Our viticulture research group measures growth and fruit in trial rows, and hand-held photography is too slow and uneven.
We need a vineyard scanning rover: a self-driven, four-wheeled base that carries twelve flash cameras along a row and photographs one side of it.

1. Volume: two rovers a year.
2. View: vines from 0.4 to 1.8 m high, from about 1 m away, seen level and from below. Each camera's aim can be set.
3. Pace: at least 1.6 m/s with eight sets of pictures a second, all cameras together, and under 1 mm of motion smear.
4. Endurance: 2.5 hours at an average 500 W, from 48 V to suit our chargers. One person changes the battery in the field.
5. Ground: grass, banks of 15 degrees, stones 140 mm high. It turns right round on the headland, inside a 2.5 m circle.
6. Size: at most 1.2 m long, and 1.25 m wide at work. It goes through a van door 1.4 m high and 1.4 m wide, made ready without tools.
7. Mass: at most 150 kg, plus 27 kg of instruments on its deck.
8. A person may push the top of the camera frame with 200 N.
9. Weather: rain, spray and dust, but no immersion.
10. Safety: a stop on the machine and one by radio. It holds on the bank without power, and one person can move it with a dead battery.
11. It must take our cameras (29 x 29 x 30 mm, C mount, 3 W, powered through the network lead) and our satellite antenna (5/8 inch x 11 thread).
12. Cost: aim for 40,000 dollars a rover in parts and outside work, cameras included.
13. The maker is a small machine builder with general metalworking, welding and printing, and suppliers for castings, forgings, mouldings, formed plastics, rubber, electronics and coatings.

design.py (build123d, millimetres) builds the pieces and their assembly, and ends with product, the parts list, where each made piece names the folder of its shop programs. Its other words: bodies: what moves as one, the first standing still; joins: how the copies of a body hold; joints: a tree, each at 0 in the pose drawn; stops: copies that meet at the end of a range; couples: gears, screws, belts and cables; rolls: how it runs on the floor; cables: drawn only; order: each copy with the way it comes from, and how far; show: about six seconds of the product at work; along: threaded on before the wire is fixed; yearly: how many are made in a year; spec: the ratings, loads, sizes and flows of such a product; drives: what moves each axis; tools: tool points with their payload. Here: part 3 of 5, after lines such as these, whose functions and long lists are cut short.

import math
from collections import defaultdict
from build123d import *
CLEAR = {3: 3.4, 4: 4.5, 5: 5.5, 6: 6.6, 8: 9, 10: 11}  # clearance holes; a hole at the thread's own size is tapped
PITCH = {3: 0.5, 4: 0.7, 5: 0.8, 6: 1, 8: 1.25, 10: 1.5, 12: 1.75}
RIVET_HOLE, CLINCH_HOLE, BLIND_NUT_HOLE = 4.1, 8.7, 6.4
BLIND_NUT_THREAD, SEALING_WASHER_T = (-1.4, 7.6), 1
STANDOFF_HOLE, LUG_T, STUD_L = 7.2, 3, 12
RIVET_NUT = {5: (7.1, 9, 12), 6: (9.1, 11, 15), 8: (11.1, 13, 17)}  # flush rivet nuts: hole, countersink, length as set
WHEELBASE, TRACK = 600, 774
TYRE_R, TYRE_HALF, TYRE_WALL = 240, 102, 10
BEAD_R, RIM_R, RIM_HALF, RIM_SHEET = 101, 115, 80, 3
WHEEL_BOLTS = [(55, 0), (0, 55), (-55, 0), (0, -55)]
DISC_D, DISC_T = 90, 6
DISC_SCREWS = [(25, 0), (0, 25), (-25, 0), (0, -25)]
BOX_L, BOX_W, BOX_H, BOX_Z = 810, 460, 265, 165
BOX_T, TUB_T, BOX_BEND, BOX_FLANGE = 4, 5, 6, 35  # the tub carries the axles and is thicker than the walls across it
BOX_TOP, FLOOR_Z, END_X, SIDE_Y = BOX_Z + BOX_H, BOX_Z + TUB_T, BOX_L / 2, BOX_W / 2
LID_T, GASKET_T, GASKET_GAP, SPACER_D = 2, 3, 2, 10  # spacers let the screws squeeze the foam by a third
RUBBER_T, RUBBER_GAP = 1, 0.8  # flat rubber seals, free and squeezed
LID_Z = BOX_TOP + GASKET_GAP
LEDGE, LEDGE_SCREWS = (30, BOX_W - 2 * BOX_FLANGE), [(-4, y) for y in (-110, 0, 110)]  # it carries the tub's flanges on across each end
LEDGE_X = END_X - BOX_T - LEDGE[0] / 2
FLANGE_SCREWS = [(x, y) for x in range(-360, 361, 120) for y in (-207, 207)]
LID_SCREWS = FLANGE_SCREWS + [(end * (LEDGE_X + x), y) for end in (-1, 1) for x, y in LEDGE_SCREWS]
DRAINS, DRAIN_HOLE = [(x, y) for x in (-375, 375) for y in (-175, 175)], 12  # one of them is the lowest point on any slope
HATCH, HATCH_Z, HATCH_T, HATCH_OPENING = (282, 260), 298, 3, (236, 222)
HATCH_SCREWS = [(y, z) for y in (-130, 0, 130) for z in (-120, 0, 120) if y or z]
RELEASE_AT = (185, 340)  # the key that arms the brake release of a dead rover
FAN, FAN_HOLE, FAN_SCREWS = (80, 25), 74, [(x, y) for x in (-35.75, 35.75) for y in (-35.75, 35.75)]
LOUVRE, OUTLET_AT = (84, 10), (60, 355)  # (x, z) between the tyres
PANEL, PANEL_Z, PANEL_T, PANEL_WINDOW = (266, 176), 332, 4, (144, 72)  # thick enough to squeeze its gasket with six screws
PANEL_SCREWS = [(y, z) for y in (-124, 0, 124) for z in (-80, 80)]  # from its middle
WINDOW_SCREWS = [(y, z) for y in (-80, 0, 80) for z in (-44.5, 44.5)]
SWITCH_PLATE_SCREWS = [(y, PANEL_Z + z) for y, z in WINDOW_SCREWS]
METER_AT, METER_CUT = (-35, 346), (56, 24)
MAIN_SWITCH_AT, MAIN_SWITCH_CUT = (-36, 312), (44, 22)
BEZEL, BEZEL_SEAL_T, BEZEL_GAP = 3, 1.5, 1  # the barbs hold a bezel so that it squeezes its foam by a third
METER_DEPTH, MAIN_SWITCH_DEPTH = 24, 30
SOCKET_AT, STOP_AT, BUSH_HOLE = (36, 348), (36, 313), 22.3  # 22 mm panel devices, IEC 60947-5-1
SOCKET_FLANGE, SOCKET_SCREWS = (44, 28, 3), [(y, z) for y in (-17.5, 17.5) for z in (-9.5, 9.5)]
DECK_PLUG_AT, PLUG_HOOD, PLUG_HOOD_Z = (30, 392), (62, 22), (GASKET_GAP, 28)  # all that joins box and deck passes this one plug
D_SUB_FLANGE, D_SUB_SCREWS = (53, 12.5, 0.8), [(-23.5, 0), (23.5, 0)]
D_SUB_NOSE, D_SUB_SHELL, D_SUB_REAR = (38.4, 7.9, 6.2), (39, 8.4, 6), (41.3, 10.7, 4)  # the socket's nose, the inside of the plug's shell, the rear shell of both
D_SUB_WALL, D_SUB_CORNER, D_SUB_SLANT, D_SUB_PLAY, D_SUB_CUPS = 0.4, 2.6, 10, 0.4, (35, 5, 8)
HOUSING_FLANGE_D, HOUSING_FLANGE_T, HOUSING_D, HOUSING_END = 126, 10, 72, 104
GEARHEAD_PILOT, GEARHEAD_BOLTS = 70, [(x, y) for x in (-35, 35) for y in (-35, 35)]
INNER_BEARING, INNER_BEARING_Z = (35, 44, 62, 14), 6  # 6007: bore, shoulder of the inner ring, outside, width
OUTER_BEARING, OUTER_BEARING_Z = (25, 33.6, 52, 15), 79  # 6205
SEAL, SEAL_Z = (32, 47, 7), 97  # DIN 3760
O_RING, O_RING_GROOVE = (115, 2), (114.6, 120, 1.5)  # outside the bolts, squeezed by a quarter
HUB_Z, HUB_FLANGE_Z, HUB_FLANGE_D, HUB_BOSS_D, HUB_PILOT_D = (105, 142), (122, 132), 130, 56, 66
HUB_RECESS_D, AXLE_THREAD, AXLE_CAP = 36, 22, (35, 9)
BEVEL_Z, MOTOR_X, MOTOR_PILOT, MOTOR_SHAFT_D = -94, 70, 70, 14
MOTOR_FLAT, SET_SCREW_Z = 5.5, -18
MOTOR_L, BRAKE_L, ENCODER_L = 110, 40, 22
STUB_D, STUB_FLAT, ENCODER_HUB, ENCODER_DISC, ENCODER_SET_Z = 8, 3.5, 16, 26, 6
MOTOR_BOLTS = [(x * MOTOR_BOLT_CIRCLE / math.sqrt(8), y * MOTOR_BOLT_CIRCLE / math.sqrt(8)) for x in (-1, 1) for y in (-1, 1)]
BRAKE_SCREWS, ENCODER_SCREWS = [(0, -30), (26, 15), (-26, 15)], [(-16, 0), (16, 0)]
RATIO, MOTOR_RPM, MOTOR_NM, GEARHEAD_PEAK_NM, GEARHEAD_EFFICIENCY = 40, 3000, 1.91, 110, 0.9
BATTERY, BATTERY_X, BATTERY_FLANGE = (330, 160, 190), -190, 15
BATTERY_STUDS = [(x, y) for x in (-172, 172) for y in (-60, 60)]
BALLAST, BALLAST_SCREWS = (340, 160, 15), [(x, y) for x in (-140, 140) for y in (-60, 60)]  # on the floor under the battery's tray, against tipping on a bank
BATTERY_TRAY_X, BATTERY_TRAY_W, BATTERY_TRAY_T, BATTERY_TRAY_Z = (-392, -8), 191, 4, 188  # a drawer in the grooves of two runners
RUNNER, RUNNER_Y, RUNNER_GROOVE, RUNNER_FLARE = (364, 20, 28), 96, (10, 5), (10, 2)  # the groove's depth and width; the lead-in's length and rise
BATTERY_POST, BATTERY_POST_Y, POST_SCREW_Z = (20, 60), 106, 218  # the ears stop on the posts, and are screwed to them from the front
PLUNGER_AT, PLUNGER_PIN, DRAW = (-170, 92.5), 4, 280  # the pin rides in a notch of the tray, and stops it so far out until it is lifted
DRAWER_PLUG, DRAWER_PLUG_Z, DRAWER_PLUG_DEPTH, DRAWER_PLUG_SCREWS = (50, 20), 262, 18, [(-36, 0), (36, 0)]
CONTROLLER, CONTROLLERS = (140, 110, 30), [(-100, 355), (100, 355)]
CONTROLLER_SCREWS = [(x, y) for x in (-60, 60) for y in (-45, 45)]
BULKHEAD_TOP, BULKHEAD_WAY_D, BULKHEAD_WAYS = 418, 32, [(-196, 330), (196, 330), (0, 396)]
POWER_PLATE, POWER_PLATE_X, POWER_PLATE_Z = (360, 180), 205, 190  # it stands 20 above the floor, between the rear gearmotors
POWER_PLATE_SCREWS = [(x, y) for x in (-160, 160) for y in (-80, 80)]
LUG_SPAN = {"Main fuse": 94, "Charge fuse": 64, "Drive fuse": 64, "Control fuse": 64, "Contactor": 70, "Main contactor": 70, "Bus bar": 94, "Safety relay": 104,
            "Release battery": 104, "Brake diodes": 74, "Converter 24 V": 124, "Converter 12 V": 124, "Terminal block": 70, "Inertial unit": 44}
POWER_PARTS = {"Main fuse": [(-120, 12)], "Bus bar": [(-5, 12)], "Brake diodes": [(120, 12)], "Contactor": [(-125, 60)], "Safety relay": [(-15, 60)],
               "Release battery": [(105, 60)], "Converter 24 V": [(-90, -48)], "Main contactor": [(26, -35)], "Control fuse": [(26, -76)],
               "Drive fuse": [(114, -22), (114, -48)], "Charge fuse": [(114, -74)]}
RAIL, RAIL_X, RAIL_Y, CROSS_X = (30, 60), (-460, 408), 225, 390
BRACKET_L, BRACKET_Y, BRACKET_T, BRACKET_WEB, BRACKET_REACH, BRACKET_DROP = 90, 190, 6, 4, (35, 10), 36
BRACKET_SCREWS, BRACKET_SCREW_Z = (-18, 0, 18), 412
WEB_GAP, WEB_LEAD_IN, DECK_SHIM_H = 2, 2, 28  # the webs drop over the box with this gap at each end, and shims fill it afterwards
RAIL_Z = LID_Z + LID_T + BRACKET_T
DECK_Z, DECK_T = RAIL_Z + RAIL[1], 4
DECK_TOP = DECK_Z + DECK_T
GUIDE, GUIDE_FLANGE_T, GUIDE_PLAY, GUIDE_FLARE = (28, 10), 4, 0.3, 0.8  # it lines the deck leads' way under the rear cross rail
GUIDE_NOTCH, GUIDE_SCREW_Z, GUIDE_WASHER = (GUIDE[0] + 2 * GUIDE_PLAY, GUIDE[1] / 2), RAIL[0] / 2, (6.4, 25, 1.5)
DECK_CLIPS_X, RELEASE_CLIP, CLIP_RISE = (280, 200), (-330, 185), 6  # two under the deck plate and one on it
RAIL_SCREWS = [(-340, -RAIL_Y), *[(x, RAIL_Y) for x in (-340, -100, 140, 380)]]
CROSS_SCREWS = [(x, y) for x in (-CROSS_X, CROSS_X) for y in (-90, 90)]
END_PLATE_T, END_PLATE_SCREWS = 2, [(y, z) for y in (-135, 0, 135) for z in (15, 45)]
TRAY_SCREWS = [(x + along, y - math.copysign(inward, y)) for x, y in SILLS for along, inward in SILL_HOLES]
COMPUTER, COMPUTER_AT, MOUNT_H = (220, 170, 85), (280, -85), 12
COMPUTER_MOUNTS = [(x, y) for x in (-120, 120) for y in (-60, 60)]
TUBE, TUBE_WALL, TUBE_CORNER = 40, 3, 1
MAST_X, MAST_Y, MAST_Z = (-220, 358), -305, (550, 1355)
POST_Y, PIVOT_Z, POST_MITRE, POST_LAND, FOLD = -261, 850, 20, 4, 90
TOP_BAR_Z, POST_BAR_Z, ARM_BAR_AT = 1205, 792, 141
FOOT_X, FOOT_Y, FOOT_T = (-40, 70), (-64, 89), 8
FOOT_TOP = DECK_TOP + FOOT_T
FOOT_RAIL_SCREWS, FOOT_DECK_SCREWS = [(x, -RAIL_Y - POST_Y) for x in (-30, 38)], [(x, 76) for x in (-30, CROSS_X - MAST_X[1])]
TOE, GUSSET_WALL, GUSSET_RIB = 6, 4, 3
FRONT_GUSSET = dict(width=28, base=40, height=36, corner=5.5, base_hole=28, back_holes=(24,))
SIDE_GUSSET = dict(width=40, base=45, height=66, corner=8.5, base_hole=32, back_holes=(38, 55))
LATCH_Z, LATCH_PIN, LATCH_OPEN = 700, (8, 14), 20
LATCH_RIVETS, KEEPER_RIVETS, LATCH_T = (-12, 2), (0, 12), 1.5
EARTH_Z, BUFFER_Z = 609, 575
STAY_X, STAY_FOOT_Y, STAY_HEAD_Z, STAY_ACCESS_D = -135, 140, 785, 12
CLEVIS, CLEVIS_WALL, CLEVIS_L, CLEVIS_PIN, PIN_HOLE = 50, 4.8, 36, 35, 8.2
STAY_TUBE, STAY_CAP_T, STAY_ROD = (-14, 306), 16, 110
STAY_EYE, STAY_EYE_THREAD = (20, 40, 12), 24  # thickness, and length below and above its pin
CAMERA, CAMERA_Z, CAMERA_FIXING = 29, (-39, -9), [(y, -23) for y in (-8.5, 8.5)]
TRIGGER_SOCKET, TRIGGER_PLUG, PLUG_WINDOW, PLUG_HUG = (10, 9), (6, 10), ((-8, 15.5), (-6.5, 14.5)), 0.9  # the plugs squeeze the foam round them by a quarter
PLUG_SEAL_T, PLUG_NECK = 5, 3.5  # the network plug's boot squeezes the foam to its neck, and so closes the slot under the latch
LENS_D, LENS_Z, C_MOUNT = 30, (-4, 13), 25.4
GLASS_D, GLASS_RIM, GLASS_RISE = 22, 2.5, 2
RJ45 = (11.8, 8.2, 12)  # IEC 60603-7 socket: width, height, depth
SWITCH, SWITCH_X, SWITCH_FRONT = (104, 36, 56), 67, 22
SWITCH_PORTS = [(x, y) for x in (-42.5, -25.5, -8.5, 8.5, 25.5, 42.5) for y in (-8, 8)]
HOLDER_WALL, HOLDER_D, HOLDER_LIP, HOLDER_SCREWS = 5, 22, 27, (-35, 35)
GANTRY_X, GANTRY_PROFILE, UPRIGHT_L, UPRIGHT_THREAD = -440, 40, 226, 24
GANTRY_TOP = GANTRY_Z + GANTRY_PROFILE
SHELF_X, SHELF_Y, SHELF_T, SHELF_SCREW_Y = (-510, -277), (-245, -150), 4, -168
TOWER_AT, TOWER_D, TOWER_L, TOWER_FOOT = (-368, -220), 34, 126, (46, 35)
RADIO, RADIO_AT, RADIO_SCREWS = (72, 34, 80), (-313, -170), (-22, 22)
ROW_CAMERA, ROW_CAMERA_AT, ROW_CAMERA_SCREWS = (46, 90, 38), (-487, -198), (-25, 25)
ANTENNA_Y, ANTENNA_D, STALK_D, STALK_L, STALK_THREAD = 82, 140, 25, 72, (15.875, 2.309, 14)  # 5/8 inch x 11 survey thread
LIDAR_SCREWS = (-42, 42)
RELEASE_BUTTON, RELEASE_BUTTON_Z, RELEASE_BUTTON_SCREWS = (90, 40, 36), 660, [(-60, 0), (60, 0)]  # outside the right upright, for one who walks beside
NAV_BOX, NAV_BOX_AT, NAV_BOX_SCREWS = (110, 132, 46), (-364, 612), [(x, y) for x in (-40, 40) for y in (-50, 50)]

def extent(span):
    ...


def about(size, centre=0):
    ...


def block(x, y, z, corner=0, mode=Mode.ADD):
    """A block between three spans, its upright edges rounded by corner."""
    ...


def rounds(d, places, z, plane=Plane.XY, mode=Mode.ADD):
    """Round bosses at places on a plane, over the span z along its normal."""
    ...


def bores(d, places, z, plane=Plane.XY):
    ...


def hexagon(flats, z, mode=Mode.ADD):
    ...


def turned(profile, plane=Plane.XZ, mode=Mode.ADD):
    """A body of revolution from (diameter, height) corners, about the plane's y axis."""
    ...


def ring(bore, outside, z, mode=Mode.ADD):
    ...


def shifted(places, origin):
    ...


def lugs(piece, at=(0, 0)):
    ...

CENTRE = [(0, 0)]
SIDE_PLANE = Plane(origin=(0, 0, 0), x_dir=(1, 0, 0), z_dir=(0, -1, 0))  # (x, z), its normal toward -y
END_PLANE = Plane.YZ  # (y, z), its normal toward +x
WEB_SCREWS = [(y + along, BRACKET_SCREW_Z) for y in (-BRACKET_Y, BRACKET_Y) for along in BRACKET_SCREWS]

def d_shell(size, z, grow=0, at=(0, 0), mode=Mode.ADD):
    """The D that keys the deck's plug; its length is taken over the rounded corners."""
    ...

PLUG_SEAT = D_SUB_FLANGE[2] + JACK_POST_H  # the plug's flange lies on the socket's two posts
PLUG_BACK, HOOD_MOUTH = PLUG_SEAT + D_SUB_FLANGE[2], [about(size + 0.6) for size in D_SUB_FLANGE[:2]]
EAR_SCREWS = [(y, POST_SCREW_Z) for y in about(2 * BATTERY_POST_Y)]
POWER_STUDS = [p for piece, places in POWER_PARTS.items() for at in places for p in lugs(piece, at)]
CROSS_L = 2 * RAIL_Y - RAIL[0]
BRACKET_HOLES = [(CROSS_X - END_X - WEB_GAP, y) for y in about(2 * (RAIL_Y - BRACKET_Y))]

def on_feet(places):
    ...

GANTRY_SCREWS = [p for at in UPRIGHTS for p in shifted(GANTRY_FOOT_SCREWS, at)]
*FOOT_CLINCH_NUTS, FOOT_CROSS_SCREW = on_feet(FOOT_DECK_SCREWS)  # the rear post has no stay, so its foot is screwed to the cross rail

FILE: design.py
def make_encoder_disc():
    with BuildPart() as disc:
        rounds(ENCODER_HUB, CENTRE, (2, 10))
        rounds(ENCODER_DISC, CENTRE, (10, 11))
        bores(STUB_D + 0.03, CENTRE, (2, 11))
        bores(3, [(0, ENCODER_SET_Z)], (0, ENCODER_HUB), SIDE_PLANE)
    return disc.part


# ---------------------------------------------------------------- bought: electrics and fittings

def lugged_case(piece, length, width, height):
    """A case on a base strip, with a screw lug at each end."""
    block(about(LUG_SPAN[piece] + 12), about(min(width, 24)), (0, LUG_T), 3)
    block(about(length), about(width), (0, height), 4)
    bores(CLEAR[4], lugs(piece), (0, LUG_T))


BATTERY_Z = BATTERY_TRAY_Z + BATTERY_TRAY_T


def make_battery():
    """Its poles lie touch-proof in the recessed socket at its rear end; its carrying handle folds flat."""
    length, width, height = BATTERY
    with BuildPart() as battery:
        block(about(length), about(width), (0, height), 8)
        chamfer(battery.edges().group_by(Axis.Z)[-1], 4)
        block(about(length + 2 * BATTERY_FLANGE), about(width - 16), (0, LUG_T), 4)
        bores(CLEAR[4], BATTERY_STUDS, (0, LUG_T))
        block(about(130), (-8, 55), (height, height + 10), 4)
        block(about(110), (-20, 43), (height, height + 10), 6, Mode.SUBTRACT)
        block((length / 2 - DRAWER_PLUG_DEPTH - 2, length / 2), about(DRAWER_PLUG[0] + 0.4), about(DRAWER_PLUG[1] + 0.4, DRAWER_PLUG_Z - BATTERY_Z), mode=Mode.SUBTRACT)
    return battery.part


def make_drawer_plug():
    """The bulkhead's rear face is z = 0. It floats 2 each way on its threaded bushes, and its tapered nose finds the battery's socket."""
    width, height = DRAWER_PLUG
    with BuildPart() as plug:
        block(about(width), about(height), (BATTERY_X + BATTERY[0] / 2 - DRAWER_PLUG_DEPTH - BOX_T / 2, 26))
        chamfer(plug.edges().group_by(Axis.Z)[0], 4)
        block(about(width + 36), about(height + 12), (0, 8), 4)
        bores(4, DRAWER_PLUG_SCREWS, (0, 8))
    return plug.part


def make_motor_controller():
    width, height, depth = CONTROLLER
    with BuildPart() as controller:
        block(about(width), about(height), (0, depth), 4)
        block(about(120), (-48, -28), (depth, depth + 12), 2)  # supply and motor terminals
        block(about(100), (30, 42), (depth, depth + 8), 1)  # Hall, encoder, brake and CAN plugs
        bores(4, CONTROLLER_SCREWS, (0, 8))
    return controller.part


def make_main_fuse():
    with BuildPart() as fuse:
        lugged_case("Main fuse", 80, 32, 30)
        rounds(12, [(-25, 0), (25, 0)], (30, 38))
    return fuse.part


def make_small_fuse(piece):
    with BuildPart() as fuse:
        lugged_case(piece, 50, 20, 22)
        rounds(8, [(-16, 0), (16, 0)], (22, 28))
    return fuse.part


def make_release_battery():
    with BuildPart() as battery:
        lugged_case("Release battery", 90, 45, 60)
        block(about(40), about(12), (60, 68), 1)
    return battery.part


def make_terminal_block(piece):
    with BuildPart() as terminals:
        lugged_case(piece, LUG_SPAN[piece] - 14, 30, 16)
        block(about(LUG_SPAN[piece] - 18), about(22), (16, 24), 1)
    return terminals.part


def make_contactor(piece):
    with BuildPart() as contactor:
        lugged_case(piece, 54, 54, 10)
        rounds(52, CENTRE, (10, 58))
        rounds(12, [(-14, 0), (14, 0)], (58, 68))
    return contactor.part


def make_bus_bar():
    with BuildPart() as bar:
        lugged_case("Bus bar", 80, 26, 16)
        rounds(10, [(x, 0) for x in (-30, -10, 10, 30)], (16, 28))
    return bar.part


def make_safety_relay():
    with BuildPart() as relay:
        lugged_case("Safety relay", 90, 45, 60)
        block(about(80), about(12), (60, 70), 1)
    return relay.part


def converter(piece):
    with BuildPart() as case:
        lugged_case(piece, 110, 70, 32)
        for y in (-24, -12, 0, 12, 24):
            block(about(70), about(6, y), (24, 32), mode=Mode.SUBTRACT)
    return case.part


def make_converter_24_v():
    return converter("Converter 24 V")


def make_converter_12_v():
    return converter("Converter 12 V")


def make_inertial_unit():
    with BuildPart() as unit:
        lugged_case("Inertial unit", 34, 30, 18)
    return unit.part


def snap_in(cut, depth):
    """The bezel, body and spring barbs of a device for a rectangular hole in the switch plate."""
    grip = BOX_T + BEZEL_GAP
    block(about(cut[0] + 2 * BEZEL), about(cut[1] + 2 * BEZEL), (0, 3), 2)
    block(about(cut[0]), about(cut[1]), (-depth, 0), 0.5)
    with BuildSketch(SIDE_PLANE) as barbs:
        Polygon((-cut[0] / 2 - 0.8, -grip), (-cut[0] / 2, -grip - 8), (cut[0] / 2, -grip - 8), (cut[0] / 2 + 0.8, -grip), align=None)
    extrude(barbs.sketch, amount=4, both=True)
    for x in about(cut[0] - 5):
        block(about(2.4, x), about(cut[1]), (-depth + 2, -1), mode=Mode.SUBTRACT)


def make_battery_meter():
    with BuildPart() as meter:
        snap_in(METER_CUT, METER_DEPTH)
        block(about(48), about(18), (2.5, 3), 1, Mode.SUBTRACT)
    return meter.part


def make_main_switch():
    with BuildPart() as switch:
        snap_in(MAIN_SWITCH_CUT, MAIN_SWITCH_DEPTH)
        with BuildSketch(SIDE_PLANE):
            Polygon((-16, 3), (16, 3), (16, 8), (0, 4.5), (-16, 4), align=None)
        extrude(amount=8, both=True)
    return switch.part


def make_charging_socket():
    length, width, thickness = SOCKET_FLANGE
    with BuildPart() as socket:
        block(about(length), about(width), (0, thickness), 3)
        rounds(22, CENTRE, (-26, 0))
        turned([(0, thickness), (27, thickness), (27, 13), (23, 16), (0, 16)])  # dust cap
        bores(CLEAR[3], SOCKET_SCREWS, (0, thickness))
    return socket.part


def make_stop_button():
    with BuildPart() as button:
        turned([(0, -40), (20, -40), (20, -14), (22, -14), (22, 0), (28, 0), (28, 6), (16, 6), (16, 12), (29, 13), (29, 19), (22, 23), (0, 24)])
    return button.part


def make_release_switch():
    with BuildPart() as switch:
        turned([(0, -45), (20, -45), (20, -14), (22, -14), (22, 0), (29, 0), (29, 8), (24, 12), (0, 12)])
        block(about(2), about(9), (8, 12), mode=Mode.SUBTRACT)
    return switch.part


def make_release_button():
    length, width, height = RELEASE_BUTTON
    with BuildPart() as button:
        block(about(2 * RELEASE_BUTTON_SCREWS[1][0] + 16), about(24), (0, 4), 4)
        block(about(length), about(width), (0, height), 4)
        turned([(0, height), (30, height), (30, height + 8), (24, height + 8), (24, height + 6), (0, height + 7)])  # a collar guards it from twigs
        bores(CLEAR[6], RELEASE_BUTTON_SCREWS, (0, 4))
    return button.part


def d_sub_body(back, outward):
    """The flange of plug or socket with its back at that z, and the rear shell and solder cups behind it."""
    length, width, thickness = D_SUB_FLANGE
    flange = sorted((back, back - outward * thickness))
    block(about(length), about(width), flange, 1)
    d_shell(D_SUB_REAR, sorted((back, back + outward * D_SUB_REAR[2])))
    block(about(D_SUB_CUPS[0]), about(D_SUB_CUPS[1]), sorted((back, back + outward * D_SUB_CUPS[2])), 1)  # the cups as one
    bores(3.1, D_SUB_SCREWS, flange)


def make_deck_socket():
    with BuildPart() as socket:
        d_sub_body(0, -1)
        d_shell(D_SUB_NOSE, (D_SUB_FLANGE[2], D_SUB_FLANGE[2] + D_SUB_NOSE[2]))
    return socket.part


def make_deck_plug():
    shell = (PLUG_SEAT - D_SUB_SHELL[2], PLUG_SEAT)
    with BuildPart() as plug:
        d_sub_body(PLUG_BACK, 1)
        d_shell(D_SUB_SHELL, shell, D_SUB_WALL)
        d_shell(D_SUB_SHELL, shell, mode=Mode.SUBTRACT)
    return plug.part


def make_panel_nut():
    with BuildPart() as nut:
        hexagon(26, (0, 6))
        bores(22, CENTRE, (0, 6))
    return nut.part


def make_computer():
    length, width, height = COMPUTER
    with BuildPart() as computer:
        block(about(length + 36), about(width - 30), (0, LUG_T), 4)
        block(about(length), about(width), (0, height), 5)
        for y in range(-70, 71, 14):
            block(about(length), about(8, y), (height - 16, height), mode=Mode.SUBTRACT)
        bores(CLEAR[4], COMPUTER_MOUNTS, (0, LUG_T))
    return computer.part


def make_fan():
    size, height = FAN
    with BuildPart() as fan:
        block(about(size), about(size), (0, height), 4)
        ring(34, size - 4, (0, height), Mode.SUBTRACT)  # the blades are left out
        block(about(size), about(4), (0, 3))
        block(about(4), about(size), (0, 3))
        bores(CLEAR[4], FAN_SCREWS, (0, height))
    return fan.part


def make_louvre():
    size, height = LOUVRE
    with BuildPart() as louvre:
        block(about(size), about(size), (0, height), 4)
        bores(FAN_HOLE, CENTRE, (0, 3))
        with BuildSketch(END_PLANE):  # y is up: the slats shed water outward
            with GridLocations(9, 0, 7, 1):
                Polygon((0.5, 3), (6.5, 3), (-0.5, height), (-6.5, height), align=None)
        extrude(amount=30, both=True, mode=Mode.SUBTRACT)
        bores(CLEAR[4], FAN_SCREWS, (0, height))
    return louvre.part


def rj45(places, face, outward):
    """Sockets in a face, each keyed by the notch for a plug's latch on its +y side."""
    for x, y in places:
        block(about(RJ45[0], x), about(RJ45[1], y), sorted((face, face - outward * RJ45[2])), mode=Mode.SUBTRACT)
        block(about(6.2, x), (y, y + RJ45[1] / 2 + 0.8), sorted((face - outward * 2, face - outward * 8)), mode=Mode.SUBTRACT)


def rj45_nose(length):
    top = RJ45[1] / 2 - 0.05
    block(about(RJ45[0] - 0.1), about(2 * top), (-RJ45[2], length))
    block(about(RJ45[0]), (top - 2, top - 0.8), (-10, length), mode=Mode.SUBTRACT)
    block(about(RJ45[0]), (top - 2, top), (length - 1, length), mode=Mode.SUBTRACT)
    with BuildSketch(END_PLANE) as latch:
        Polygon((top, -7), (top + 0.6, -2), (top, -2), align=None)
    extrude(latch.sketch, amount=3, both=True)


def make_network_switch():
    """Its ports face +z from z = 0."""
    width, height, depth = SWITCH
    with BuildPart() as switch:
        block(about(width), about(height), (-depth, 0), 3)
        rj45(SWITCH_PORTS, 0, 1)
        for side in (-1, 1):
            bores(3, [(0, SWITCH_SCREW_Z)], sorted((side * width / 2, side * (width / 2 - 6))), END_PLANE)
    return switch.part


SWITCH_SCREW_Z = HOLDER_WALL - 1 - SWITCH_FRONT - HOLDER_D / 2
PLUG_BOOT, PLUG_DROP = 22, 16


def make_network_plug():
    with BuildPart() as plug:
        rj45_nose(PLUG_NECK)
        block(about(13), about(11), (PLUG_NECK, 14), 2)
        turned([(0, 14), (10, 14), (7, PLUG_BOOT), (0, PLUG_BOOT)])
    return plug.part


def make_angled_plug(side):
    """The front mast's cameras stand the other way up, so their boots leave on the latch's side, and all leads go down."""
    with BuildPart() as plug:
        rj45_nose(PLUG_NECK)
        block(about(13), about(13, -side / 2), (PLUG_NECK, 17), 2)
        rounds(8, [(0, 11)], sorted((0, side * PLUG_DROP)), SIDE_PLANE)
    return plug.part


def make_trigger_plug():
    d, length = TRIGGER_PLUG
    with BuildPart() as plug:
        turned([(0, -3), (5, -3), (5, 0), (d, 0), (d, length - 3), (4, length), (0, length)])
    return plug.part


def make_camera():
    with BuildPart() as camera:
        block(about(CAMERA), about(CAMERA), CAMERA_Z, 1.5)
        rounds(28, CENTRE, (CAMERA_Z[1], LENS_Z[0]))
        bores(C_MOUNT, CENTRE, (CAMERA_Z[1], LENS_Z[0]))
        rj45(CENTRE, CAMERA_Z[0], -1)
        bores(5, [TRIGGER_SOCKET], (CAMERA_Z[0], CAMERA_Z[0] + 4))
        bores(3, CAMERA_FIXING, (-CAMERA / 2, 5 - CAMERA / 2), END_PLANE)
    return camera.part


def make_lens():
    low, high = LENS_Z
    with BuildPart() as lens:
        turned([(GLASS_D, low - 4), (C_MOUNT, low - 4), (C_MOUNT, low), (LENS_D, low), (LENS_D, high), (LENS_D - 4, high), (GLASS_D, high - GLASS_RIM)])
    return lens.part


def make_lens_glass():  # all its elements as one
    back, rim, r = LENS_Z[0] - 4, LENS_Z[1] - GLASS_RIM, GLASS_D / 2
    with BuildPart() as glass:
        with BuildSketch(Plane.XZ):
            with BuildLine():
                Polyline((0, rim + GLASS_RISE), (0, back), (r, back), (r, rim))
                TangentArc((0, rim + GLASS_RISE), (r, rim), tangent=(1, 0))
            make_face()
        revolve(axis=Axis.Z)
    return glass.part


def make_latch():
    """The base of a toggle latch, on a face x = 0; its pin stands upright."""
    with BuildPart() as base:
        block((0, LATCH_T), (-18, 20), about(22))
        for z in (-11, 9.5):
            block((0, LATCH_PIN[0] + 4), about(12, LATCH_PIN[1]), (z, z + 1.5), 2)
        rounds(4, [LATCH_PIN], about(22))
        bores(RIVET_HOLE, [(y, 0) for y in LATCH_RIVETS], (0, LATCH_T), END_PLANE)
    return base.part


KEEPER_LIP = MAST_Y - POST_Y - 9


def make_latch_hook():  # lever and threaded wire loop as one piece
    x, y = LATCH_PIN
    with BuildPart() as hook:
        block(about(8, x), (y - 6, y + 6), about(18.6), 3)
        block((x + 1, x + 4), (y, y + 36), about(16))
        block(about(3, x), (KEEPER_LIP - 3, y), about(18.6))
        block(about(3, x), (KEEPER_LIP, y - 6), about(12.6), mode=Mode.SUBTRACT)
        block(about(12, x), (y + 14, y + 31), about(8), mode=Mode.SUBTRACT)
        bores(4.1, [LATCH_PIN], about(22))
    return hook.part


def make_catch_pin():  # its locking balls are drawn as a bead, with the rubber ring under its head as one piece; its lanyard is left out
    with BuildPart() as pin:
        turned([(0, -14), (7, -14), (8, -13.5), (8, -11), (9.5, -9.5), (9.5, -FOOT_T), (8, -FOOT_T), (8, 0), (12, 0), (12, 2), (20, 2), (20, 8), (12, 12), (12, 20), (0, 20)])
    return pin.part


def make_latch_keeper():
    lip = KEEPER_LIP + POST_Y - MAST_Y
    with BuildPart() as keeper:
        block((0, LATCH_T), (lip, 18), about(20))
        block((0, 11), (lip, lip + 2.5), about(11))
        bores(RIVET_HOLE, [(y, 0) for y in KEEPER_RIVETS], (0, LATCH_T), END_PLANE)
    return keeper.part


def make_antenna():
    d, _, length = STALK_THREAD
    with BuildPart() as antenna:
        turned([(d, 0), (40, 0), (56, 8), (ANTENNA_D - 14, 11), (ANTENNA_D, 15), (ANTENNA_D, 17), (0, 17), (0, length + 1), (d, length + 1)])
        with BuildSketch(Plane.XZ):
            with BuildLine():
                Polyline((0, 33), (0, 17), (ANTENNA_D / 2, 17))
                TangentArc((0, 33), (ANTENNA_D / 2, 17), tangent=(1, 0))
            make_face()
        revolve(axis=Axis.Z)
    return antenna.part


TOWER_STUD = TOWER_FOOT[1] + SHELF_T + 10


def make_signal_tower():
    with BuildPart() as tower:
        turned([(0, -TOWER_STUD), (12, -TOWER_STUD), (12, 0), (TOWER_D, 0), (TOWER_D, TOWER_L - 3), (TOWER_D - 6, TOWER_L), (0, TOWER_L)])
        for z in range(42, TOWER_L - 10, 20):
            ring(TOWER_D - 2, TOWER_D, (z, z + 2), Mode.SUBTRACT)
    return tower.part


def make_radio_stop():
    with BuildPart() as radio:
        block(about(RADIO[0]), about(RADIO[1]), (0, RADIO[2]), 4)
        fillet(radio.edges().group_by(Axis.Z)[-1], 2)
        bores(4, [(x, 0) for x in RADIO_SCREWS], (0, 8))
    return radio.part


def make_row_camera():
    depth, width, height = ROW_CAMERA
    with BuildPart() as camera:
        block(about(depth), about(width), (-height, 0), 4)
        bores(16, [(y, -height / 2) for y in (-25, 25)], (-depth / 2, 2 - depth / 2), END_PLANE)
        bores(4, [(0, y) for y in ROW_CAMERA_SCREWS], (-8, 0))
    return camera.part


def make_lidar():
    """It hangs from z = 0."""
    with BuildPart() as lidar:
        block(about(24), about(extent(LIDAR_SCREWS) + 16), (-4, 0), 4)
        block(about(65), about(65), (-36, 0), 6)
        turned([(0, -60), (20, -58), (36, -50), (44, -36), (0, -36)])
        bores(CLEAR[6], [(0, y) for y in LIDAR_SCREWS], (-4, 0))
    return lidar.part


def make_nav_box():
    width, height, depth = NAV_BOX
    with BuildPart() as box:
        block(about(width - 1), about(height - 1), (0, depth - 10), 6)
        block(about(width), about(height), (depth - 10, depth), 6)  # lid
        fillet(box.edges().group_by(Axis.Z)[-1], 2)
        bores(4, NAV_BOX_SCREWS, (0, 8))
    return box.part


# ---------------------------------------------------------------- where each copy stands, and the order of assembly

PLACES, BODIES = defaultdict(list), defaultdict(list, chassis=[])
FASTENERS, JOINS, JOINTS, STOPS, COUPLES, DRIVES, ROLLING = {}, [], [], [], [], [], []
STANDARD = {"Socket screw": "ISO4762", "Button screw": "ISO7380", "Countersunk screw": "ISO10642", "Hex bolt": "ISO4017", "Threaded rod": "ROD", "Set screw": "ISO4026",
            "Lock nut": "ISO10511", "Thin nut": "ISO4035", "Washer": "ISO7089", "Wave washer": "DIN137"}
OVER = Rot(180, 0, 0)
UP, DOWN, REAR, FRONT, LEFT, RIGHT = (0, 0, 1), (0, 0, -1), (1, 0, 0), (-1, 0, 0), (0, -1, 0), (0, 1, 0)


def frame(origin, z, x):
    return Location(Plane(origin, x_dir=x, z_dir=z))


def end_face(x):
    """A frame whose x and y are the rover's y and z."""
    return frame((x, 0, 0), REAR, RIGHT)


def point(at, p=(0, 0, 0)):
    return [round(v, 3) for v in (at * Location(tuple(p))).position]


def way(at, direction=UP):
    return [round(v, 5) for v in (at * Location(tuple(direction))).position - at.position]


def place(piece, at, body="chassis"):
    PLACES[piece].append(at)
    BODIES[body].append(f"{piece}-{len(PLACES[piece])}")
    return BODIES[body][-1]


def last(piece):
    return f"{piece}-{len(PLACES[piece])}"


def put(copies, direction=None, travel=0):
    return {"put": copies, "from": list(direction), "travel": travel} if direction else {"put": copies}


def fit(piece, at, direction=UP, travel=60, body="chassis"):
    """Places a copy, and gives the step that brings it from a direction of its own frame."""
    return put([place(piece, at, body)], direction and way(at, direction), travel)


def fit_all(piece, at, places, direction=UP, travel=60, body="chassis"):
    return put([place(piece, at * Pos(x, y, 0), body) for x, y in places], way(at, direction), travel)


def screws(kind, d, length, at, places=CENTRE, body="chassis"):
    """Screws whose heads bear on the plane z = 0 of a frame."""
    # In a metal thread without a lock nut or wave washer each gets medium thread locker, which also seals; it is not listed as a join
    size = f"{d}x{length}" if kind == "Tapping screw" else f"M{d}x{length}"
    FASTENERS[f"{kind} {size}"] = {"bought": f"{STANDARD.get(kind, 'TAPPING')} {size}", "finish": "stainless steel"}
    return fit_all(f"{kind} {size}", at, places, UP, length + 6, body)


def from_aside(step, direction=LEFT):
    """A step for a narrow place: it comes from the side first, and then straight in."""
    return {"put": step["put"], "path": [[v * 60 for v in step["from"]], [v * 150 for v in direction]]}


def from_above(step, clear=60, across=0):
    """A step in the open box: down from above, across from the middle, and then straight in."""
    return {"put": step["put"], "path": [[v * clear for v in step["from"]], *([[0, -across, 0]] if across else []), [0, 0, BOX_H]]}


def nuts(kind, d, at, places=CENTRE, body="chassis"):
    FASTENERS[f"{kind} M{d}"] = {"bought": f"{STANDARD[kind]} M{d}", "finish": "stainless steel"}
    return fit_all(f"{kind} M{d}", at, places, UP, 25, body)


def rivets(grip, at, places, body="frame"):
    length = 2 * math.ceil((grip + 3.5) / 2)
    FASTENERS[f"Rivet grip {grip}"] = {"bought": f"blind rivet ISO 15983, 4 x {length}", "material": "stainless steel 304", "finish": "stainless steel", "set": True}
    return fit_all(f"Rivet grip {grip}", at, places, UP, 20, body)


def rivet_nuts(d, at, places=CENTRE, body="chassis"):
    thread_ = {"male": False, "d": d, "pitch": PITCH[d], "from": [0, 0, -TUBE_WALL - 2], "to": [0, 0, -RIVET_NUT[d][2]]}
    FASTENERS[f"Rivet nut M{d}"] = {"bought": f"countersunk rivet nut M{d}", "material": "stainless steel 304", "finish": "stainless steel", "set": True,
                                    "threads": [thread_]}
    return fit_all(f"Rivet nut M{d}", at, places, UP, 25, body)


def slot_nuts(frames, direction, travel):
    return put([place("Slot nut", at) for at in frames], direction, travel)


def join(a, b, how):
    JOINS.append([last(a) if a in PLACES else a, last(b) if b in PLACES else b, how])


def clinched(piece, sheet, at, places, direction=UP):
    """Self-clinching nuts or studs, pressed into the last copy of a sheet."""
    step = fit_all(piece, at, places, direction, 15)
    for copy in step["put"]:
        join(copy, sheet, "press")
    return step


def nuts_behind(sheet, face, thickness, places):
    """Blind nuts on the back of a sheet whose front is the plane z = 0 of a frame."""
    return clinched("Blind nut", sheet, face * Pos(0, 0, -thickness) * OVER, [(x, -y) for x, y in places])


def group(name, steps, direction, travel):
    return [{"group": name, "steps": steps}, put([f"@{name}"], direction, travel)]


def hinge(name, on, moves, at, direction=UP, **more):
    JOINTS.append({"name": name, "type": "hinge", "on": on, "moves": moves, "at": point(at), "axis": way(at, direction), **more})


WALL_FACE, FRONT_FACE = end_face(END_X), Rot(0, 0, 180) * end_face(END_X)
TOP_FACE, HATCH_FACE, PANEL_FACE = Pos(0, 0, BOX_TOP), FRONT_FACE * Pos(0, HATCH_Z, 0), WALL_FACE * Pos(0, PANEL_Z, 0)
OUTLET_FACE, RELEASE_FACE = frame((OUTLET_AT[0], SIDE_Y, OUTLET_AT[1]), RIGHT, FRONT), FRONT_FACE * Pos(-RELEASE_AT[0], RELEASE_AT[1], 0)
PANEL_BACK, RELEASE_KEY = WALL_FACE * Pos(0, 0, GASKET_GAP), RELEASE_FACE * Pos(0, 0, RUBBER_GAP)
DECK_PLUG = PANEL_BACK * Pos(*DECK_PLUG_AT, PANEL_T)
METER, MAIN_SWITCH = (WALL_FACE * Pos(*at, BEZEL_GAP) for at in (METER_AT, MAIN_SWITCH_AT))
SOCKET, STOP_BUTTON = (WALL_FACE * Pos(*at, RUBBER_GAP) for at in (SOCKET_AT, STOP_AT))


def seal_under(piece, at, thickness, gap, direction=UP, body="chassis"):
    """A flat seal, drawn free, in the middle of the gap under the plane z = 0 of a frame."""
    return fit(piece, at * Pos(0, 0, -(gap + thickness) / 2), direction, 20, body)


def weld_box():
    """The nuts are pressed in before welding."""
    steps = [fit("Tub", Pos(0, 0, BOX_Z), None), {"put": nuts_behind("Tub", TOP_FACE, TUB_T, FLANGE_SCREWS)["put"], "path": [[0, 0, -20], [BOX_L, 0, 0]]},
             clinched("Blind standoff", "Tub", Pos(POWER_PLATE_X, 0, BOX_Z), POWER_PLATE_SCREWS), fit("Bulkhead", end_face(-BOX_T / 2), DOWN, 420),
             put([place("Battery runner", Pos(BATTERY_X, 0, FLOOR_Z) * Rot(0, 0, turn) * Pos(0, RUNNER_Y, 0)) for turn in (0, 180)], FRONT, 420),
             fit_all("Battery post", Pos(BATTERY_TRAY_X[0] + BATTERY_POST[0] / 2, 0, FLOOR_Z), [(0, y) for y, _ in EAR_SCREWS], FRONT, 60)]
    welded = ["Bulkhead", *steps[-2]["put"], *steps[-1]["put"], "Front wall", "Rear wall"]
    for piece, x, face, more in (("Front wall", -END_X, FRONT_FACE, shifted(HATCH_SCREWS, (0, HATCH_Z))),
                                 ("Rear wall", END_X - BOX_T, WALL_FACE, shifted(PANEL_SCREWS, (0, PANEL_Z)))):
        steps += group(piece.lower(), [fit(piece, end_face(x), None), nuts_behind(piece, face, BOX_T, WEB_SCREWS + more)], way(face), 60)
    for piece in welded:
        join(piece, "Tub", "weld")  # TIG
    for piece, turn in (("Front wall", 180), ("Rear wall", 0)):
        top = TOP_FACE * Rot(0, 0, turn) * Pos(LEDGE_X, 0, 0)
        steps += group(f"{piece.lower()} ledge", [fit("Lid ledge", top * Pos(0, 0, -TUB_T), None), nuts_behind("Lid ledge", top, TUB_T, LEDGE_SCREWS)], UP, 30)
        join("Lid ledge", piece, "weld")
        join("Lid ledge", "Tub", "weld")
    return steps


CORNERS = {"front left": (-1, -1), "rear left": (1, -1), "front right": (-1, 1), "rear right": (1, 1)}
WHEEL_CLOCK = 14


def axle_frame(end, side):
    return frame((end * WHEELBASE / 2, side * SIDE_Y, TYRE_R), (0, side, 0), (-end, 0, 0))


def motor_frame(end, side):
    return frame(point(axle_frame(end, side), (MOTOR_X, 0, BEVEL_Z)), (-end, 0, 0), (0, -end, 0))


def build_drive(corner):
    """Axle cartridge from outside, gearmotor from inside, and four screws through both.
    The housing slides over the 6205, and a sleeve on the 6007's outer ring presses that one home."""
    at, motor, wheel, rotor = axle_frame(*CORNERS[corner]), motor_frame(*CORNERS[corner]), f"{corner} wheel", f"{corner} rotor"
    turning, inner, outer = at * Rot(0, 0, WHEEL_CLOCK), at * Pos(0, 0, INNER_BEARING_Z), at * Pos(0, 0, OUTER_BEARING_Z)
    cartridge = [
        fit("Axle", turning, None, body=wheel),
        put([place("Inner bearing inner ring", inner, wheel), place("Inner bearing outer ring", inner)], way(at, DOWN), 30),
        fit("Axle circlip", inner, DOWN, 20, wheel),
        put([place("Outer bearing inner ring", outer, wheel), place("Outer bearing outer ring", outer)], way(at), 60),
        fit("Bearing housing", at, UP, 140), fit("Circlip", inner, DOWN, 20), fit("O-ring", at * Pos(0, 0, O_RING_GROOVE[2] / 2), DOWN, 15),
        fit("Seal sleeve", at, UP, 45, wheel), fit("Shaft seal", at * Pos(0, 0, SEAL_Z), UP, 45)]
    brake, encoder = motor * Pos(0, 0, MOTOR_L), motor * Pos(0, 0, MOTOR_L + BRAKE_L)
    gearmotor = [
        put([place("Gearhead", at), place("Gearhead output", turning, wheel), place("Gearhead input", motor, rotor)]),
        fit("Gearhead key", turning, REAR, 50, wheel),
        put([place("Motor", motor), place("Motor rotor", motor, rotor)], way(motor), 45),
        screws("Socket screw", 5, 20, motor * Pos(0, 0, 8), MOTOR_BOLTS),
        {**screws("Set screw", 5, 6, motor * frame((0, MOTOR_FLAT + 6, SET_SCREW_Z), RIGHT, REAR), body=rotor), "travel": 40},
        fit("Brake key", motor, REAR, 50, rotor), put([place("Brake", brake), place("Brake disc", brake, rotor)], way(motor), 60),
        screws("Socket screw", 4, 45, encoder, BRAKE_SCREWS),
        put([place("Encoder", encoder), place("Encoder disc", encoder, rotor)], way(motor), 25),
        screws("Socket screw", 3, 25, encoder * Pos(0, 0, ENCODER_L), ENCODER_SCREWS),
        {**screws("Set screw", 3, 4, encoder * frame((0, -STUB_FLAT - 4, ENCODER_SET_Z), LEFT, REAR), body=rotor), "travel": 40}]
    for bearing in ("Inner bearing", "Outer bearing"):
        join(f"{bearing} inner ring", "Axle", "press")
    join("Inner bearing outer ring", "Bearing housing", "press")
    join("Axle circlip", "Axle", "snap")
    join("Shaft seal", "Bearing housing", "press")
    join("Circlip", "Bearing housing", "snap")
    hinge(wheel, "chassis", wheel, frame(point(at), RIGHT, REAR))
    hinge(rotor, "chassis", rotor, motor)
    flange = at * Pos(0, 0, HOUSING_FLANGE_T)
    COUPLES.append({"follows": rotor, "drive": wheel, "ratio": RATIO, "between": [last("Gearhead input"), last("Gearhead output")], "unit": True})
    DRIVES.append({"joint": wheel, "by": [last("Motor"), last("Motor rotor")], "rated": round(MOTOR_NM * RATIO * GEARHEAD_EFFICIENCY),
                   "peak": GEARHEAD_PEAK_NM, "speed": MOTOR_RPM * 6 / RATIO, "brake": True})
    return [*group(f"{corner} cartridge", cartridge, way(at), 40), {"group": f"{corner} gearmotor", "steps": gearmotor},
            {"put": [f"@{corner} gearmotor"], "path": [way(at, (0, 0, -72)), [0, 0, 260]]},
            fit_all("Sealing washer M8", flange, GEARHEAD_BOLTS, UP, 20), screws("Socket screw", 8, 30, flange * Pos(0, 0, SEALING_WASHER_T), GEARHEAD_BOLTS)]


def build_wheel(corner):
    end, side = CORNERS[corner]
    at, wheel = axle_frame(end, side) * Rot(0, 0, WHEEL_CLOCK), f"{corner} wheel"
    centre = at * Pos(0, 0, TRACK / 2 - SIDE_Y)
    steps = [fit("Hub key", at, REAR, 70, wheel), fit("Hub", at, UP, 40, wheel), fit("Axle cap", at * Pos(0, 0, HUB_FLANGE_Z[1]), UP, 20, wheel),
             screws("Countersunk screw", 10, 25, at * Pos(0, 0, HUB_FLANGE_Z[1] + AXLE_CAP[1]), body=wheel),
             put([place("Rim", centre, wheel), place("Tyre", frame(point(centre), LEFT, REAR), wheel)], way(at), 140),
             screws("Hex bolt", 10, 16, at * Pos(0, 0, HUB_FLANGE_Z[1] + RIM_SHEET), WHEEL_BOLTS, wheel),
             fit("Centre disc", at * Pos(0, 0, HUB_Z[1]), UP, 100, wheel), screws("Countersunk screw", 6, 16, at * Pos(0, 0, HUB_Z[1] + DISC_T), DISC_SCREWS, wheel)]
    FASTENERS["Hex bolt M10x16"]["finish"] = "blackened steel"
    ROLLING.append([wheel, last("Tyre")])
    return steps


def lugged_parts(parts, at):
    steps = []
    for piece, (x, y) in parts.items():
        steps += [fit(piece, at * Pos(x, y, 0), UP, 80), screws("Button screw", 4, 8, at * Pos(x, y, LUG_T), lugs(piece))]
    return steps


POWER = Pos(POWER_PLATE_X, 0, POWER_PLATE_Z + HATCH_T)


def close_opening(name, face, thickness, places, steps):
    """Gasket, spacers, a plate with what the steps put on it, and its screws."""
    return [fit(f"{name.title()} gasket", face * Pos(0, 0, (GASKET_GAP - GASKET_T) / 2)), fit_all("Spacer", face, places, UP, 15), *group(name, steps, way(face), 90),
            screws("Button screw", 5, 14, face * Pos(0, 0, GASKET_GAP + thickness), places)]


def vent(outside, depth, length):
    """A louvre on its gasket, with screws through all that lies within the depth behind it."""
    louvre = outside * Pos(0, 0, RUBBER_GAP)
    return [seal_under("Louvre gasket", louvre, RUBBER_T, RUBBER_GAP), fit("Louvre", louvre), screws("Socket screw", 4, length, louvre * Pos(0, 0, LOUVRE[1]), FAN_SCREWS),
            nuts("Lock nut", 4, outside * Pos(0, 0, -depth) * OVER, FAN_SCREWS)]

def fit_power_plate():
    """It is fitted out on the bench, goes down between the rear gearmotors, and back under the lid's ledge."""
    underside = POWER * Pos(0, 0, -HATCH_T)
    plate = [fit("Power plate", underside, None), clinched("Clinch stud", "Power plate", underside, POWER_STUDS, DOWN),
             put([place(piece, POWER * Pos(*at, 0)) for piece, places in POWER_PARTS.items() for at in places], UP, 30),
             nuts("Lock nut", 4, POWER * Pos(0, 0, LUG_T), POWER_STUDS)]
    return [{"group": "power plate", "steps": plate}, {"put": ["@power plate"], "path": [[0, 0, 20], [-18, 0, 0], [0, 0, 260]]},
            screws("Button screw", 5, 12, POWER, POWER_PLATE_SCREWS)]


def fit_rear_panel():
    """Six screws free it with all its devices, on leads long enough to lay it aside."""
    plate = [fit("Switch plate", WALL_FACE * Pos(0, 0, -BOX_T), None)]
    for piece, seal, at in (("Battery meter", "Meter seal", METER), ("Main switch", "Main switch seal", MAIN_SWITCH)):
        plate += [seal_under(seal, at, BEZEL_SEAL_T, BEZEL_GAP), fit(piece, at)]
        join(piece, "Switch plate", "snap")
    plate += [seal_under("Socket seal", SOCKET, RUBBER_T, RUBBER_GAP), fit("Charging socket", SOCKET),
              screws("Button screw", 3, 8, SOCKET * Pos(0, 0, SOCKET_FLANGE[2]), SOCKET_SCREWS),
              seal_under("Panel seal", STOP_BUTTON, RUBBER_T, RUBBER_GAP), fit("Stop button", STOP_BUTTON),
              fit("Panel nut", WALL_FACE * Pos(*STOP_AT, -BOX_T) * OVER, UP, 45)]
    steps = [*plate, seal_under("Window gasket", PANEL_BACK * Pos(0, PANEL_Z, 0), GASKET_T, GASKET_GAP), fit_all("Spacer", PANEL_FACE, WINDOW_SCREWS, UP, 15),
             fit("Rear panel", PANEL_BACK), screws("Button screw", 4, 10, PANEL_BACK * Pos(0, 0, PANEL_T), SWITCH_PLATE_SCREWS),
             fit("Deck socket", DECK_PLUG), fit_all("Jack post", DECK_PLUG * Pos(0, 0, D_SUB_FLANGE[2]), D_SUB_SCREWS, UP, 20)]
    return close_opening("panel", PANEL_FACE, PANEL_T, PANEL_SCREWS, steps)


def build_electrics():
    """The box is wired and tried while it is open; nothing passes the lid."""
    behind, before = end_face(BOX_T / 2), end_face(-BOX_T / 2) * Rot(0, 180, 0)
    *outlet, outlet_nuts = vent(OUTLET_FACE, TUB_T, 25)
    under = Pos(BATTERY_X, 0, BOX_Z) * OVER
    return [fit("Ballast", Pos(BATTERY_X, 0, FLOOR_Z), UP, BOX_H), fit_all("Sealing washer M8", under, BALLAST_SCREWS, UP, 20),
            screws("Button screw", 8, 20, under * Pos(0, 0, SEALING_WASHER_T), BALLAST_SCREWS),
            fit_all("Drain valve", Pos(0, 0, BOX_Z), DRAINS, DOWN, 15), *outlet, from_above(outlet_nuts), *fit_power_plate(),
            from_above(fit("Drawer plug", behind * Pos(0, DRAWER_PLUG_Z, 0)), 48), fit_all("Bulkhead grommet", behind, BULKHEAD_WAYS, UP, 15),
            fit_all("Motor controller", behind, CONTROLLERS, RIGHT, 150),
            screws("Button screw", 4, 10, before, [*shifted(DRAWER_PLUG_SCREWS, (0, DRAWER_PLUG_Z)), *[p for at in CONTROLLERS for p in shifted(CONTROLLER_SCREWS, at)]]),
            seal_under("Panel seal", RELEASE_KEY, RUBBER_T, RUBBER_GAP), fit("Release switch", RELEASE_KEY),
            from_above(fit("Panel nut", RELEASE_FACE * Pos(0, 0, -BOX_T) * OVER), across=60), *fit_rear_panel(),
            *close_opening("lid", TOP_FACE, LID_T, LID_SCREWS, [fit("Lid", Pos(0, 0, LID_Z), None)])]


def plug_in_deck():
    """With this plug drawn and its twelve screws out, the deck lifts off whole."""
    plug = [fit("Deck plug", DECK_PLUG, None), fit("Plug hood", DECK_PLUG), fit("Hood gasket", DECK_PLUG * Pos(0, 0, GASKET_GAP - GASKET_T), DOWN, 20)]
    join("Deck plug", "Plug hood", "glue")
    join("Hood gasket", "Plug hood", "glue")
    return [*group("deck plug", plug, REAR, 40), screws("Socket screw", 3, 25, DECK_PLUG * Pos(0, 0, PLUG_HOOD_Z[1]), D_SUB_SCREWS)]


def fit_battery():
    """Bolted on its tray, it slides in at the front and plugs itself in; two screws from the front hold the tray on its posts."""
    underside, inside = Pos(BATTERY_X, 0, BATTERY_TRAY_Z), HATCH_FACE * Pos(0, 0, GASKET_GAP)
    pack = [fit("Battery tray", Pos(0, 0, BATTERY_TRAY_Z), None), clinched("Clinch stud", "Battery tray", underside, BATTERY_STUDS, DOWN),
            fit("Battery", Pos(BATTERY_X, 0, BATTERY_Z)), nuts("Lock nut", 4, Pos(BATTERY_X, 0, BATTERY_Z + LUG_T), BATTERY_STUDS)]
    hatch = [fit("Battery hatch", inside, None), fit("Fan", inside * OVER), *vent(inside * Pos(0, 0, HATCH_T), HATCH_T + FAN[1], 45)]
    ears = end_face(BATTERY_TRAY_X[0] - BATTERY_TRAY_T) * Rot(0, 180, 0)
    return [*group("battery", pack, FRONT, 420), screws("Socket screw", 6, 20, ears, EAR_SCREWS),
            from_aside(fit("Plunger", Pos(BATTERY_X, 0, FLOOR_Z + RUNNER[2]) * Pos(*PLUNGER_AT, 0)), FRONT),
            *close_opening("hatch", HATCH_FACE, HATCH_T, HATCH_SCREWS, hatch)]


DECK, SHELF = Pos(0, 0, DECK_TOP), Pos(0, 0, GANTRY_TOP + SHELF_T)
STAY_FOOT = Pos(STAY_X, STAY_FOOT_Y, DECK_TOP)
NAV_FACE = frame((0, -RAIL_Y - GANTRY_PROFILE / 2, 0), LEFT, REAR)
RELEASE_BUTTON_FACE = frame((GANTRY_X, RAIL_Y + GANTRY_PROFILE / 2, RELEASE_BUTTON_Z), RIGHT, UP)


def build_deck():
    mid_z, ends = RAIL_Z + RAIL[1] / 2, (-1, 1)
    plates = [Rot(0, 0, 90 - 90 * end) * end_face(END_X) * Pos(0, RAIL_Z, 0) for end in ends]
    brackets = [Rot(0, 0, 90 - 90 * end) * Pos(END_X + WEB_GAP, y, LID_Z + LID_T) for end in ends for y in (-BRACKET_Y, BRACKET_Y)]
    below = [point(at, (x, y, 0))[:2] for at in brackets for x, y in BRACKET_HOLES]
    above = RAIL_SCREWS + GANTRY_SCREWS + on_feet(FOOT_RAIL_SCREWS)
    guide = end_face(CROSS_X - RAIL[0] / 2) * Pos(DECK_PLUG_AT[0], RAIL_Z, 0)
    guide_screw = guide * Pos(0, GUIDE_SCREW_Z, 0) * OVER
    steps = [put([place(piece, frame((end * CROSS_X, -CROSS_L / 2, mid_z), RIGHT, FRONT)) for piece, end in zip(("Cross rail", "Rear cross rail"), ends)]),
             slot_nuts([frame((x, y, DECK_Z), UP, RIGHT) for x, y in [*CROSS_SCREWS, FOOT_CROSS_SCREW]]
                       + [frame((x, y, RAIL_Z), DOWN, RIGHT) for x, y in below if abs(y) < BRACKET_Y]
                       + [at * Pos(y, z, 0) for at in plates for y, z in END_PLATE_SCREWS] + [guide_screw], RIGHT, 420),
             fit("Lead guide", guide, DOWN), fit("Guide washer", guide_screw * Pos(0, 0, GUIDE_FLANGE_T), UP, 15),
             screws("Button screw", 6, 12, guide_screw * Pos(0, 0, GUIDE_FLANGE_T + GUIDE_WASHER[2]))]
    plate = [fit("Deck plate", Pos(0, 0, DECK_Z), None), clinched("Clinch nut", "Deck plate", Pos(0, 0, DECK_Z) * OVER, [(x, -y) for x, y in FOOT_CLINCH_NUTS]),
             nuts_behind("Deck plate", DECK, DECK_T, TRAY_SCREWS)]
    for at in [*[frame((x, DECK_PLUG_AT[0], DECK_Z), DOWN, RIGHT) for x in DECK_CLIPS_X], frame((*RELEASE_CLIP, DECK_TOP), UP, RIGHT)]:
        plate.append(fit("Cable clip", at, UP, 20))
        join("Cable clip", "Deck plate", "glue")
    for side in ends:
        steps.append(fit("Deck rail", end_face(RAIL_X[0]) * Pos(side * RAIL_Y, mid_z, 0), (side, 0, 0)))
    steps += [slot_nuts([Pos(x, y, DECK_Z) for x, y in above] + [Pos(x, y, RAIL_Z) * OVER for x, y in below if abs(y) > BRACKET_Y], REAR, 830),
              put([place("Deck bracket", at) for at in brackets], DOWN, 40),
              screws("Countersunk screw", 6, 14, Pos(0, 0, LID_Z + LID_T) * OVER, [(x, -y) for x, y in below]),
              *group("deck plate", plate, UP, 60), screws("Button screw", 6, 12, DECK, RAIL_SCREWS + CROSS_SCREWS)]
    for piece, at in zip(("Deck end plate", "Rear end plate"), plates):
        steps += [fit(piece, at), screws("Button screw", 6, 10, at * Pos(0, 0, END_PLATE_T), END_PLATE_SCREWS)]
    steps += [fit("Clevis", STAY_FOOT), screws("Button screw", 8, 20, STAY_FOOT * Pos(0, 0, CLEVIS_WALL)), nuts("Lock nut", 8, STAY_FOOT * Pos(0, 0, -DECK_T) * OVER)]
    steps = group("deck", steps, UP, 80)
    for face in (WALL_FACE, FRONT_FACE):
        steps += [fit_all("Deck shim", face, [(y, BRACKET_SCREW_Z) for y in about(2 * BRACKET_Y)], LEFT, 30),
                  screws("Button screw", 5, 16, face * Pos(0, 0, WEB_GAP + BRACKET_WEB), WEB_SCREWS)]
    return steps


STAY_HEAD = frame((STAY_X, POST_Y + TUBE / 2, STAY_HEAD_Z), RIGHT, REAR)
SWITCH_HOLDER = frame((SWITCH_X, POST_Y - TUBE / 2 - HOLDER_WALL + 1, POST_BAR_Z + TUBE / 2), LEFT, REAR)
SWITCH_AT = frame((SWITCH_X, POST_Y - TUBE / 2 - SWITCH_FRONT, POST_BAR_Z + TUBE / 2 + HOLDER_WALL + SWITCH[1] / 2), LEFT, REAR)


def build_posts():
    feet = Pos(0, 0, FOOT_TOP)
    steps = [fit_all("Foot plate", DECK, on_feet(CENTRE)), screws("Button screw", 6, 20, feet, [*on_feet(FOOT_RAIL_SCREWS), FOOT_CROSS_SCREW]),
             screws("Button screw", 6, 18, feet, FOOT_CLINCH_NUTS)]
    gate = [fit("Post bar", frame((MAST_X[0] + TUBE / 2, POST_Y, POST_BAR_Z), REAR, LEFT), None)]
    for x, out in zip(MAST_X, (FRONT, REAR)):
        gate.append(fit("Post", feet * Pos(x, POST_Y, 0), out))
        join("Post", "Post bar", "weld")  # TIG
    for k, x in enumerate(MAST_X, 1):
        gate.append(fit("Post spacer", end_face(x) * Pos(POST_Y, PIVOT_Z, 0), RIGHT, 45))  # down through the post's open top
        for side in (-1, 1):
            gate.append(fit("Pivot bush", frame((x + side * TUBE / 2, POST_Y, PIVOT_Z), (side, 0, 0), RIGHT), UP, 20))
            join("Pivot bush", f"Post-{k}", "press")
    steps += group("posts", gate, UP, 60)
    for x in MAST_X:
        for piece, sizes, turn in (("Front gusset", FRONT_GUSSET, -90), ("Side gusset", SIDE_GUSSET, 0)):
            at = feet * Pos(x, POST_Y, 0) * Rot(0, 0, turn) * Pos(TUBE / 2, 0, 0)
            base = at * Pos(sizes["base_hole"], 0, GUSSET_WALL)
            holes = [(0, z) for z in sizes["back_holes"]]
            steps += [from_aside(rivet_nuts(6, at * end_face(0), holes)), fit(piece, at, REAR),
                      from_aside(screws("Socket screw", 6, 16, at * end_face(GUSSET_WALL), holes)),
                      fit("Eye bolt", base, UP, 20) if (piece, x) == ("Side gusset", MAST_X[1]) else from_aside(screws("Socket screw", 6, 12, base))]
        stud = end_face(x + TUBE / 2) * Pos(POST_Y, EARTH_Z, 0)  # for the earth strap
        steps += [from_aside(rivet_nuts(5, stud)), from_aside(screws("Button screw", 5, 12, stud))]
    foot, head = (Vector(point(at, (0, 0, CLEVIS_PIN))) for at in (STAY_FOOT, STAY_HEAD))
    stay = frame(foot, head - foot, REAR)
    eye, cap = stay * Pos(0, 0, (head - foot).length), stay * Pos(0, 0, STAY_TUBE[1])
    # Half turns of the eye on its rod set the posts plumb; the stay is drawn as set
    parts = [fit("Stay tube", stay, None), fit("Stay cap", cap), screws("Threaded rod", 12, STAY_ROD, eye * Pos(0, 0, STAY_EYE_THREAD - 4 - STAY_EYE[1])),
             {**nuts("Thin nut", 12, cap * Pos(0, 0, STAY_CAP_T)), "travel": STAY_ROD}, fit("Stay eye", eye, UP, 30)]
    join("Stay cap", "Stay tube", "weld")  # TIG
    steps += [rivet_nuts(8, STAY_HEAD), fit("Clevis", STAY_HEAD), screws("Button screw", 8, 20, STAY_HEAD * Pos(0, 0, CLEVIS_WALL)),
              *group("stay", parts, way(stay, RIGHT), 80)]
    pins = [(p.Y, p.Z) for p in (foot, head)]
    steps += [screws("Socket screw", 8, 60, end_face(STAY_X + CLEVIS / 2), pins),
              nuts("Lock nut", 8, end_face(STAY_X - CLEVIS / 2) * Rot(0, 180, 0), [(-y, z) for y, z in pins])]
    holder = [fit("Switch holder", SWITCH_HOLDER, None), fit("Network switch", SWITCH_AT)]
    for side in (-1, 1):
        holder.append(screws("Button screw", 3, 10, SWITCH_AT * frame((side * (SWITCH[0] / 2 + 0.3 + HOLDER_WALL), 0, SWITCH_SCREW_Z), (side, 0, 0), UP)))
    holes = [(x, -TUBE / 2) for x in HOLDER_SCREWS]
    steps += [rivet_nuts(5, SWITCH_HOLDER * Pos(0, 0, 1 - HOLDER_WALL), holes), *group("switch", holder, UP, 60), screws("Button screw", 5, 16, SWITCH_HOLDER, holes),
              fit_all("Network plug", SWITCH_AT, SWITCH_PORTS, UP, 30)]
    for plug in steps[-1]["put"]:
        join(plug, "Network switch", "snap")
    return steps
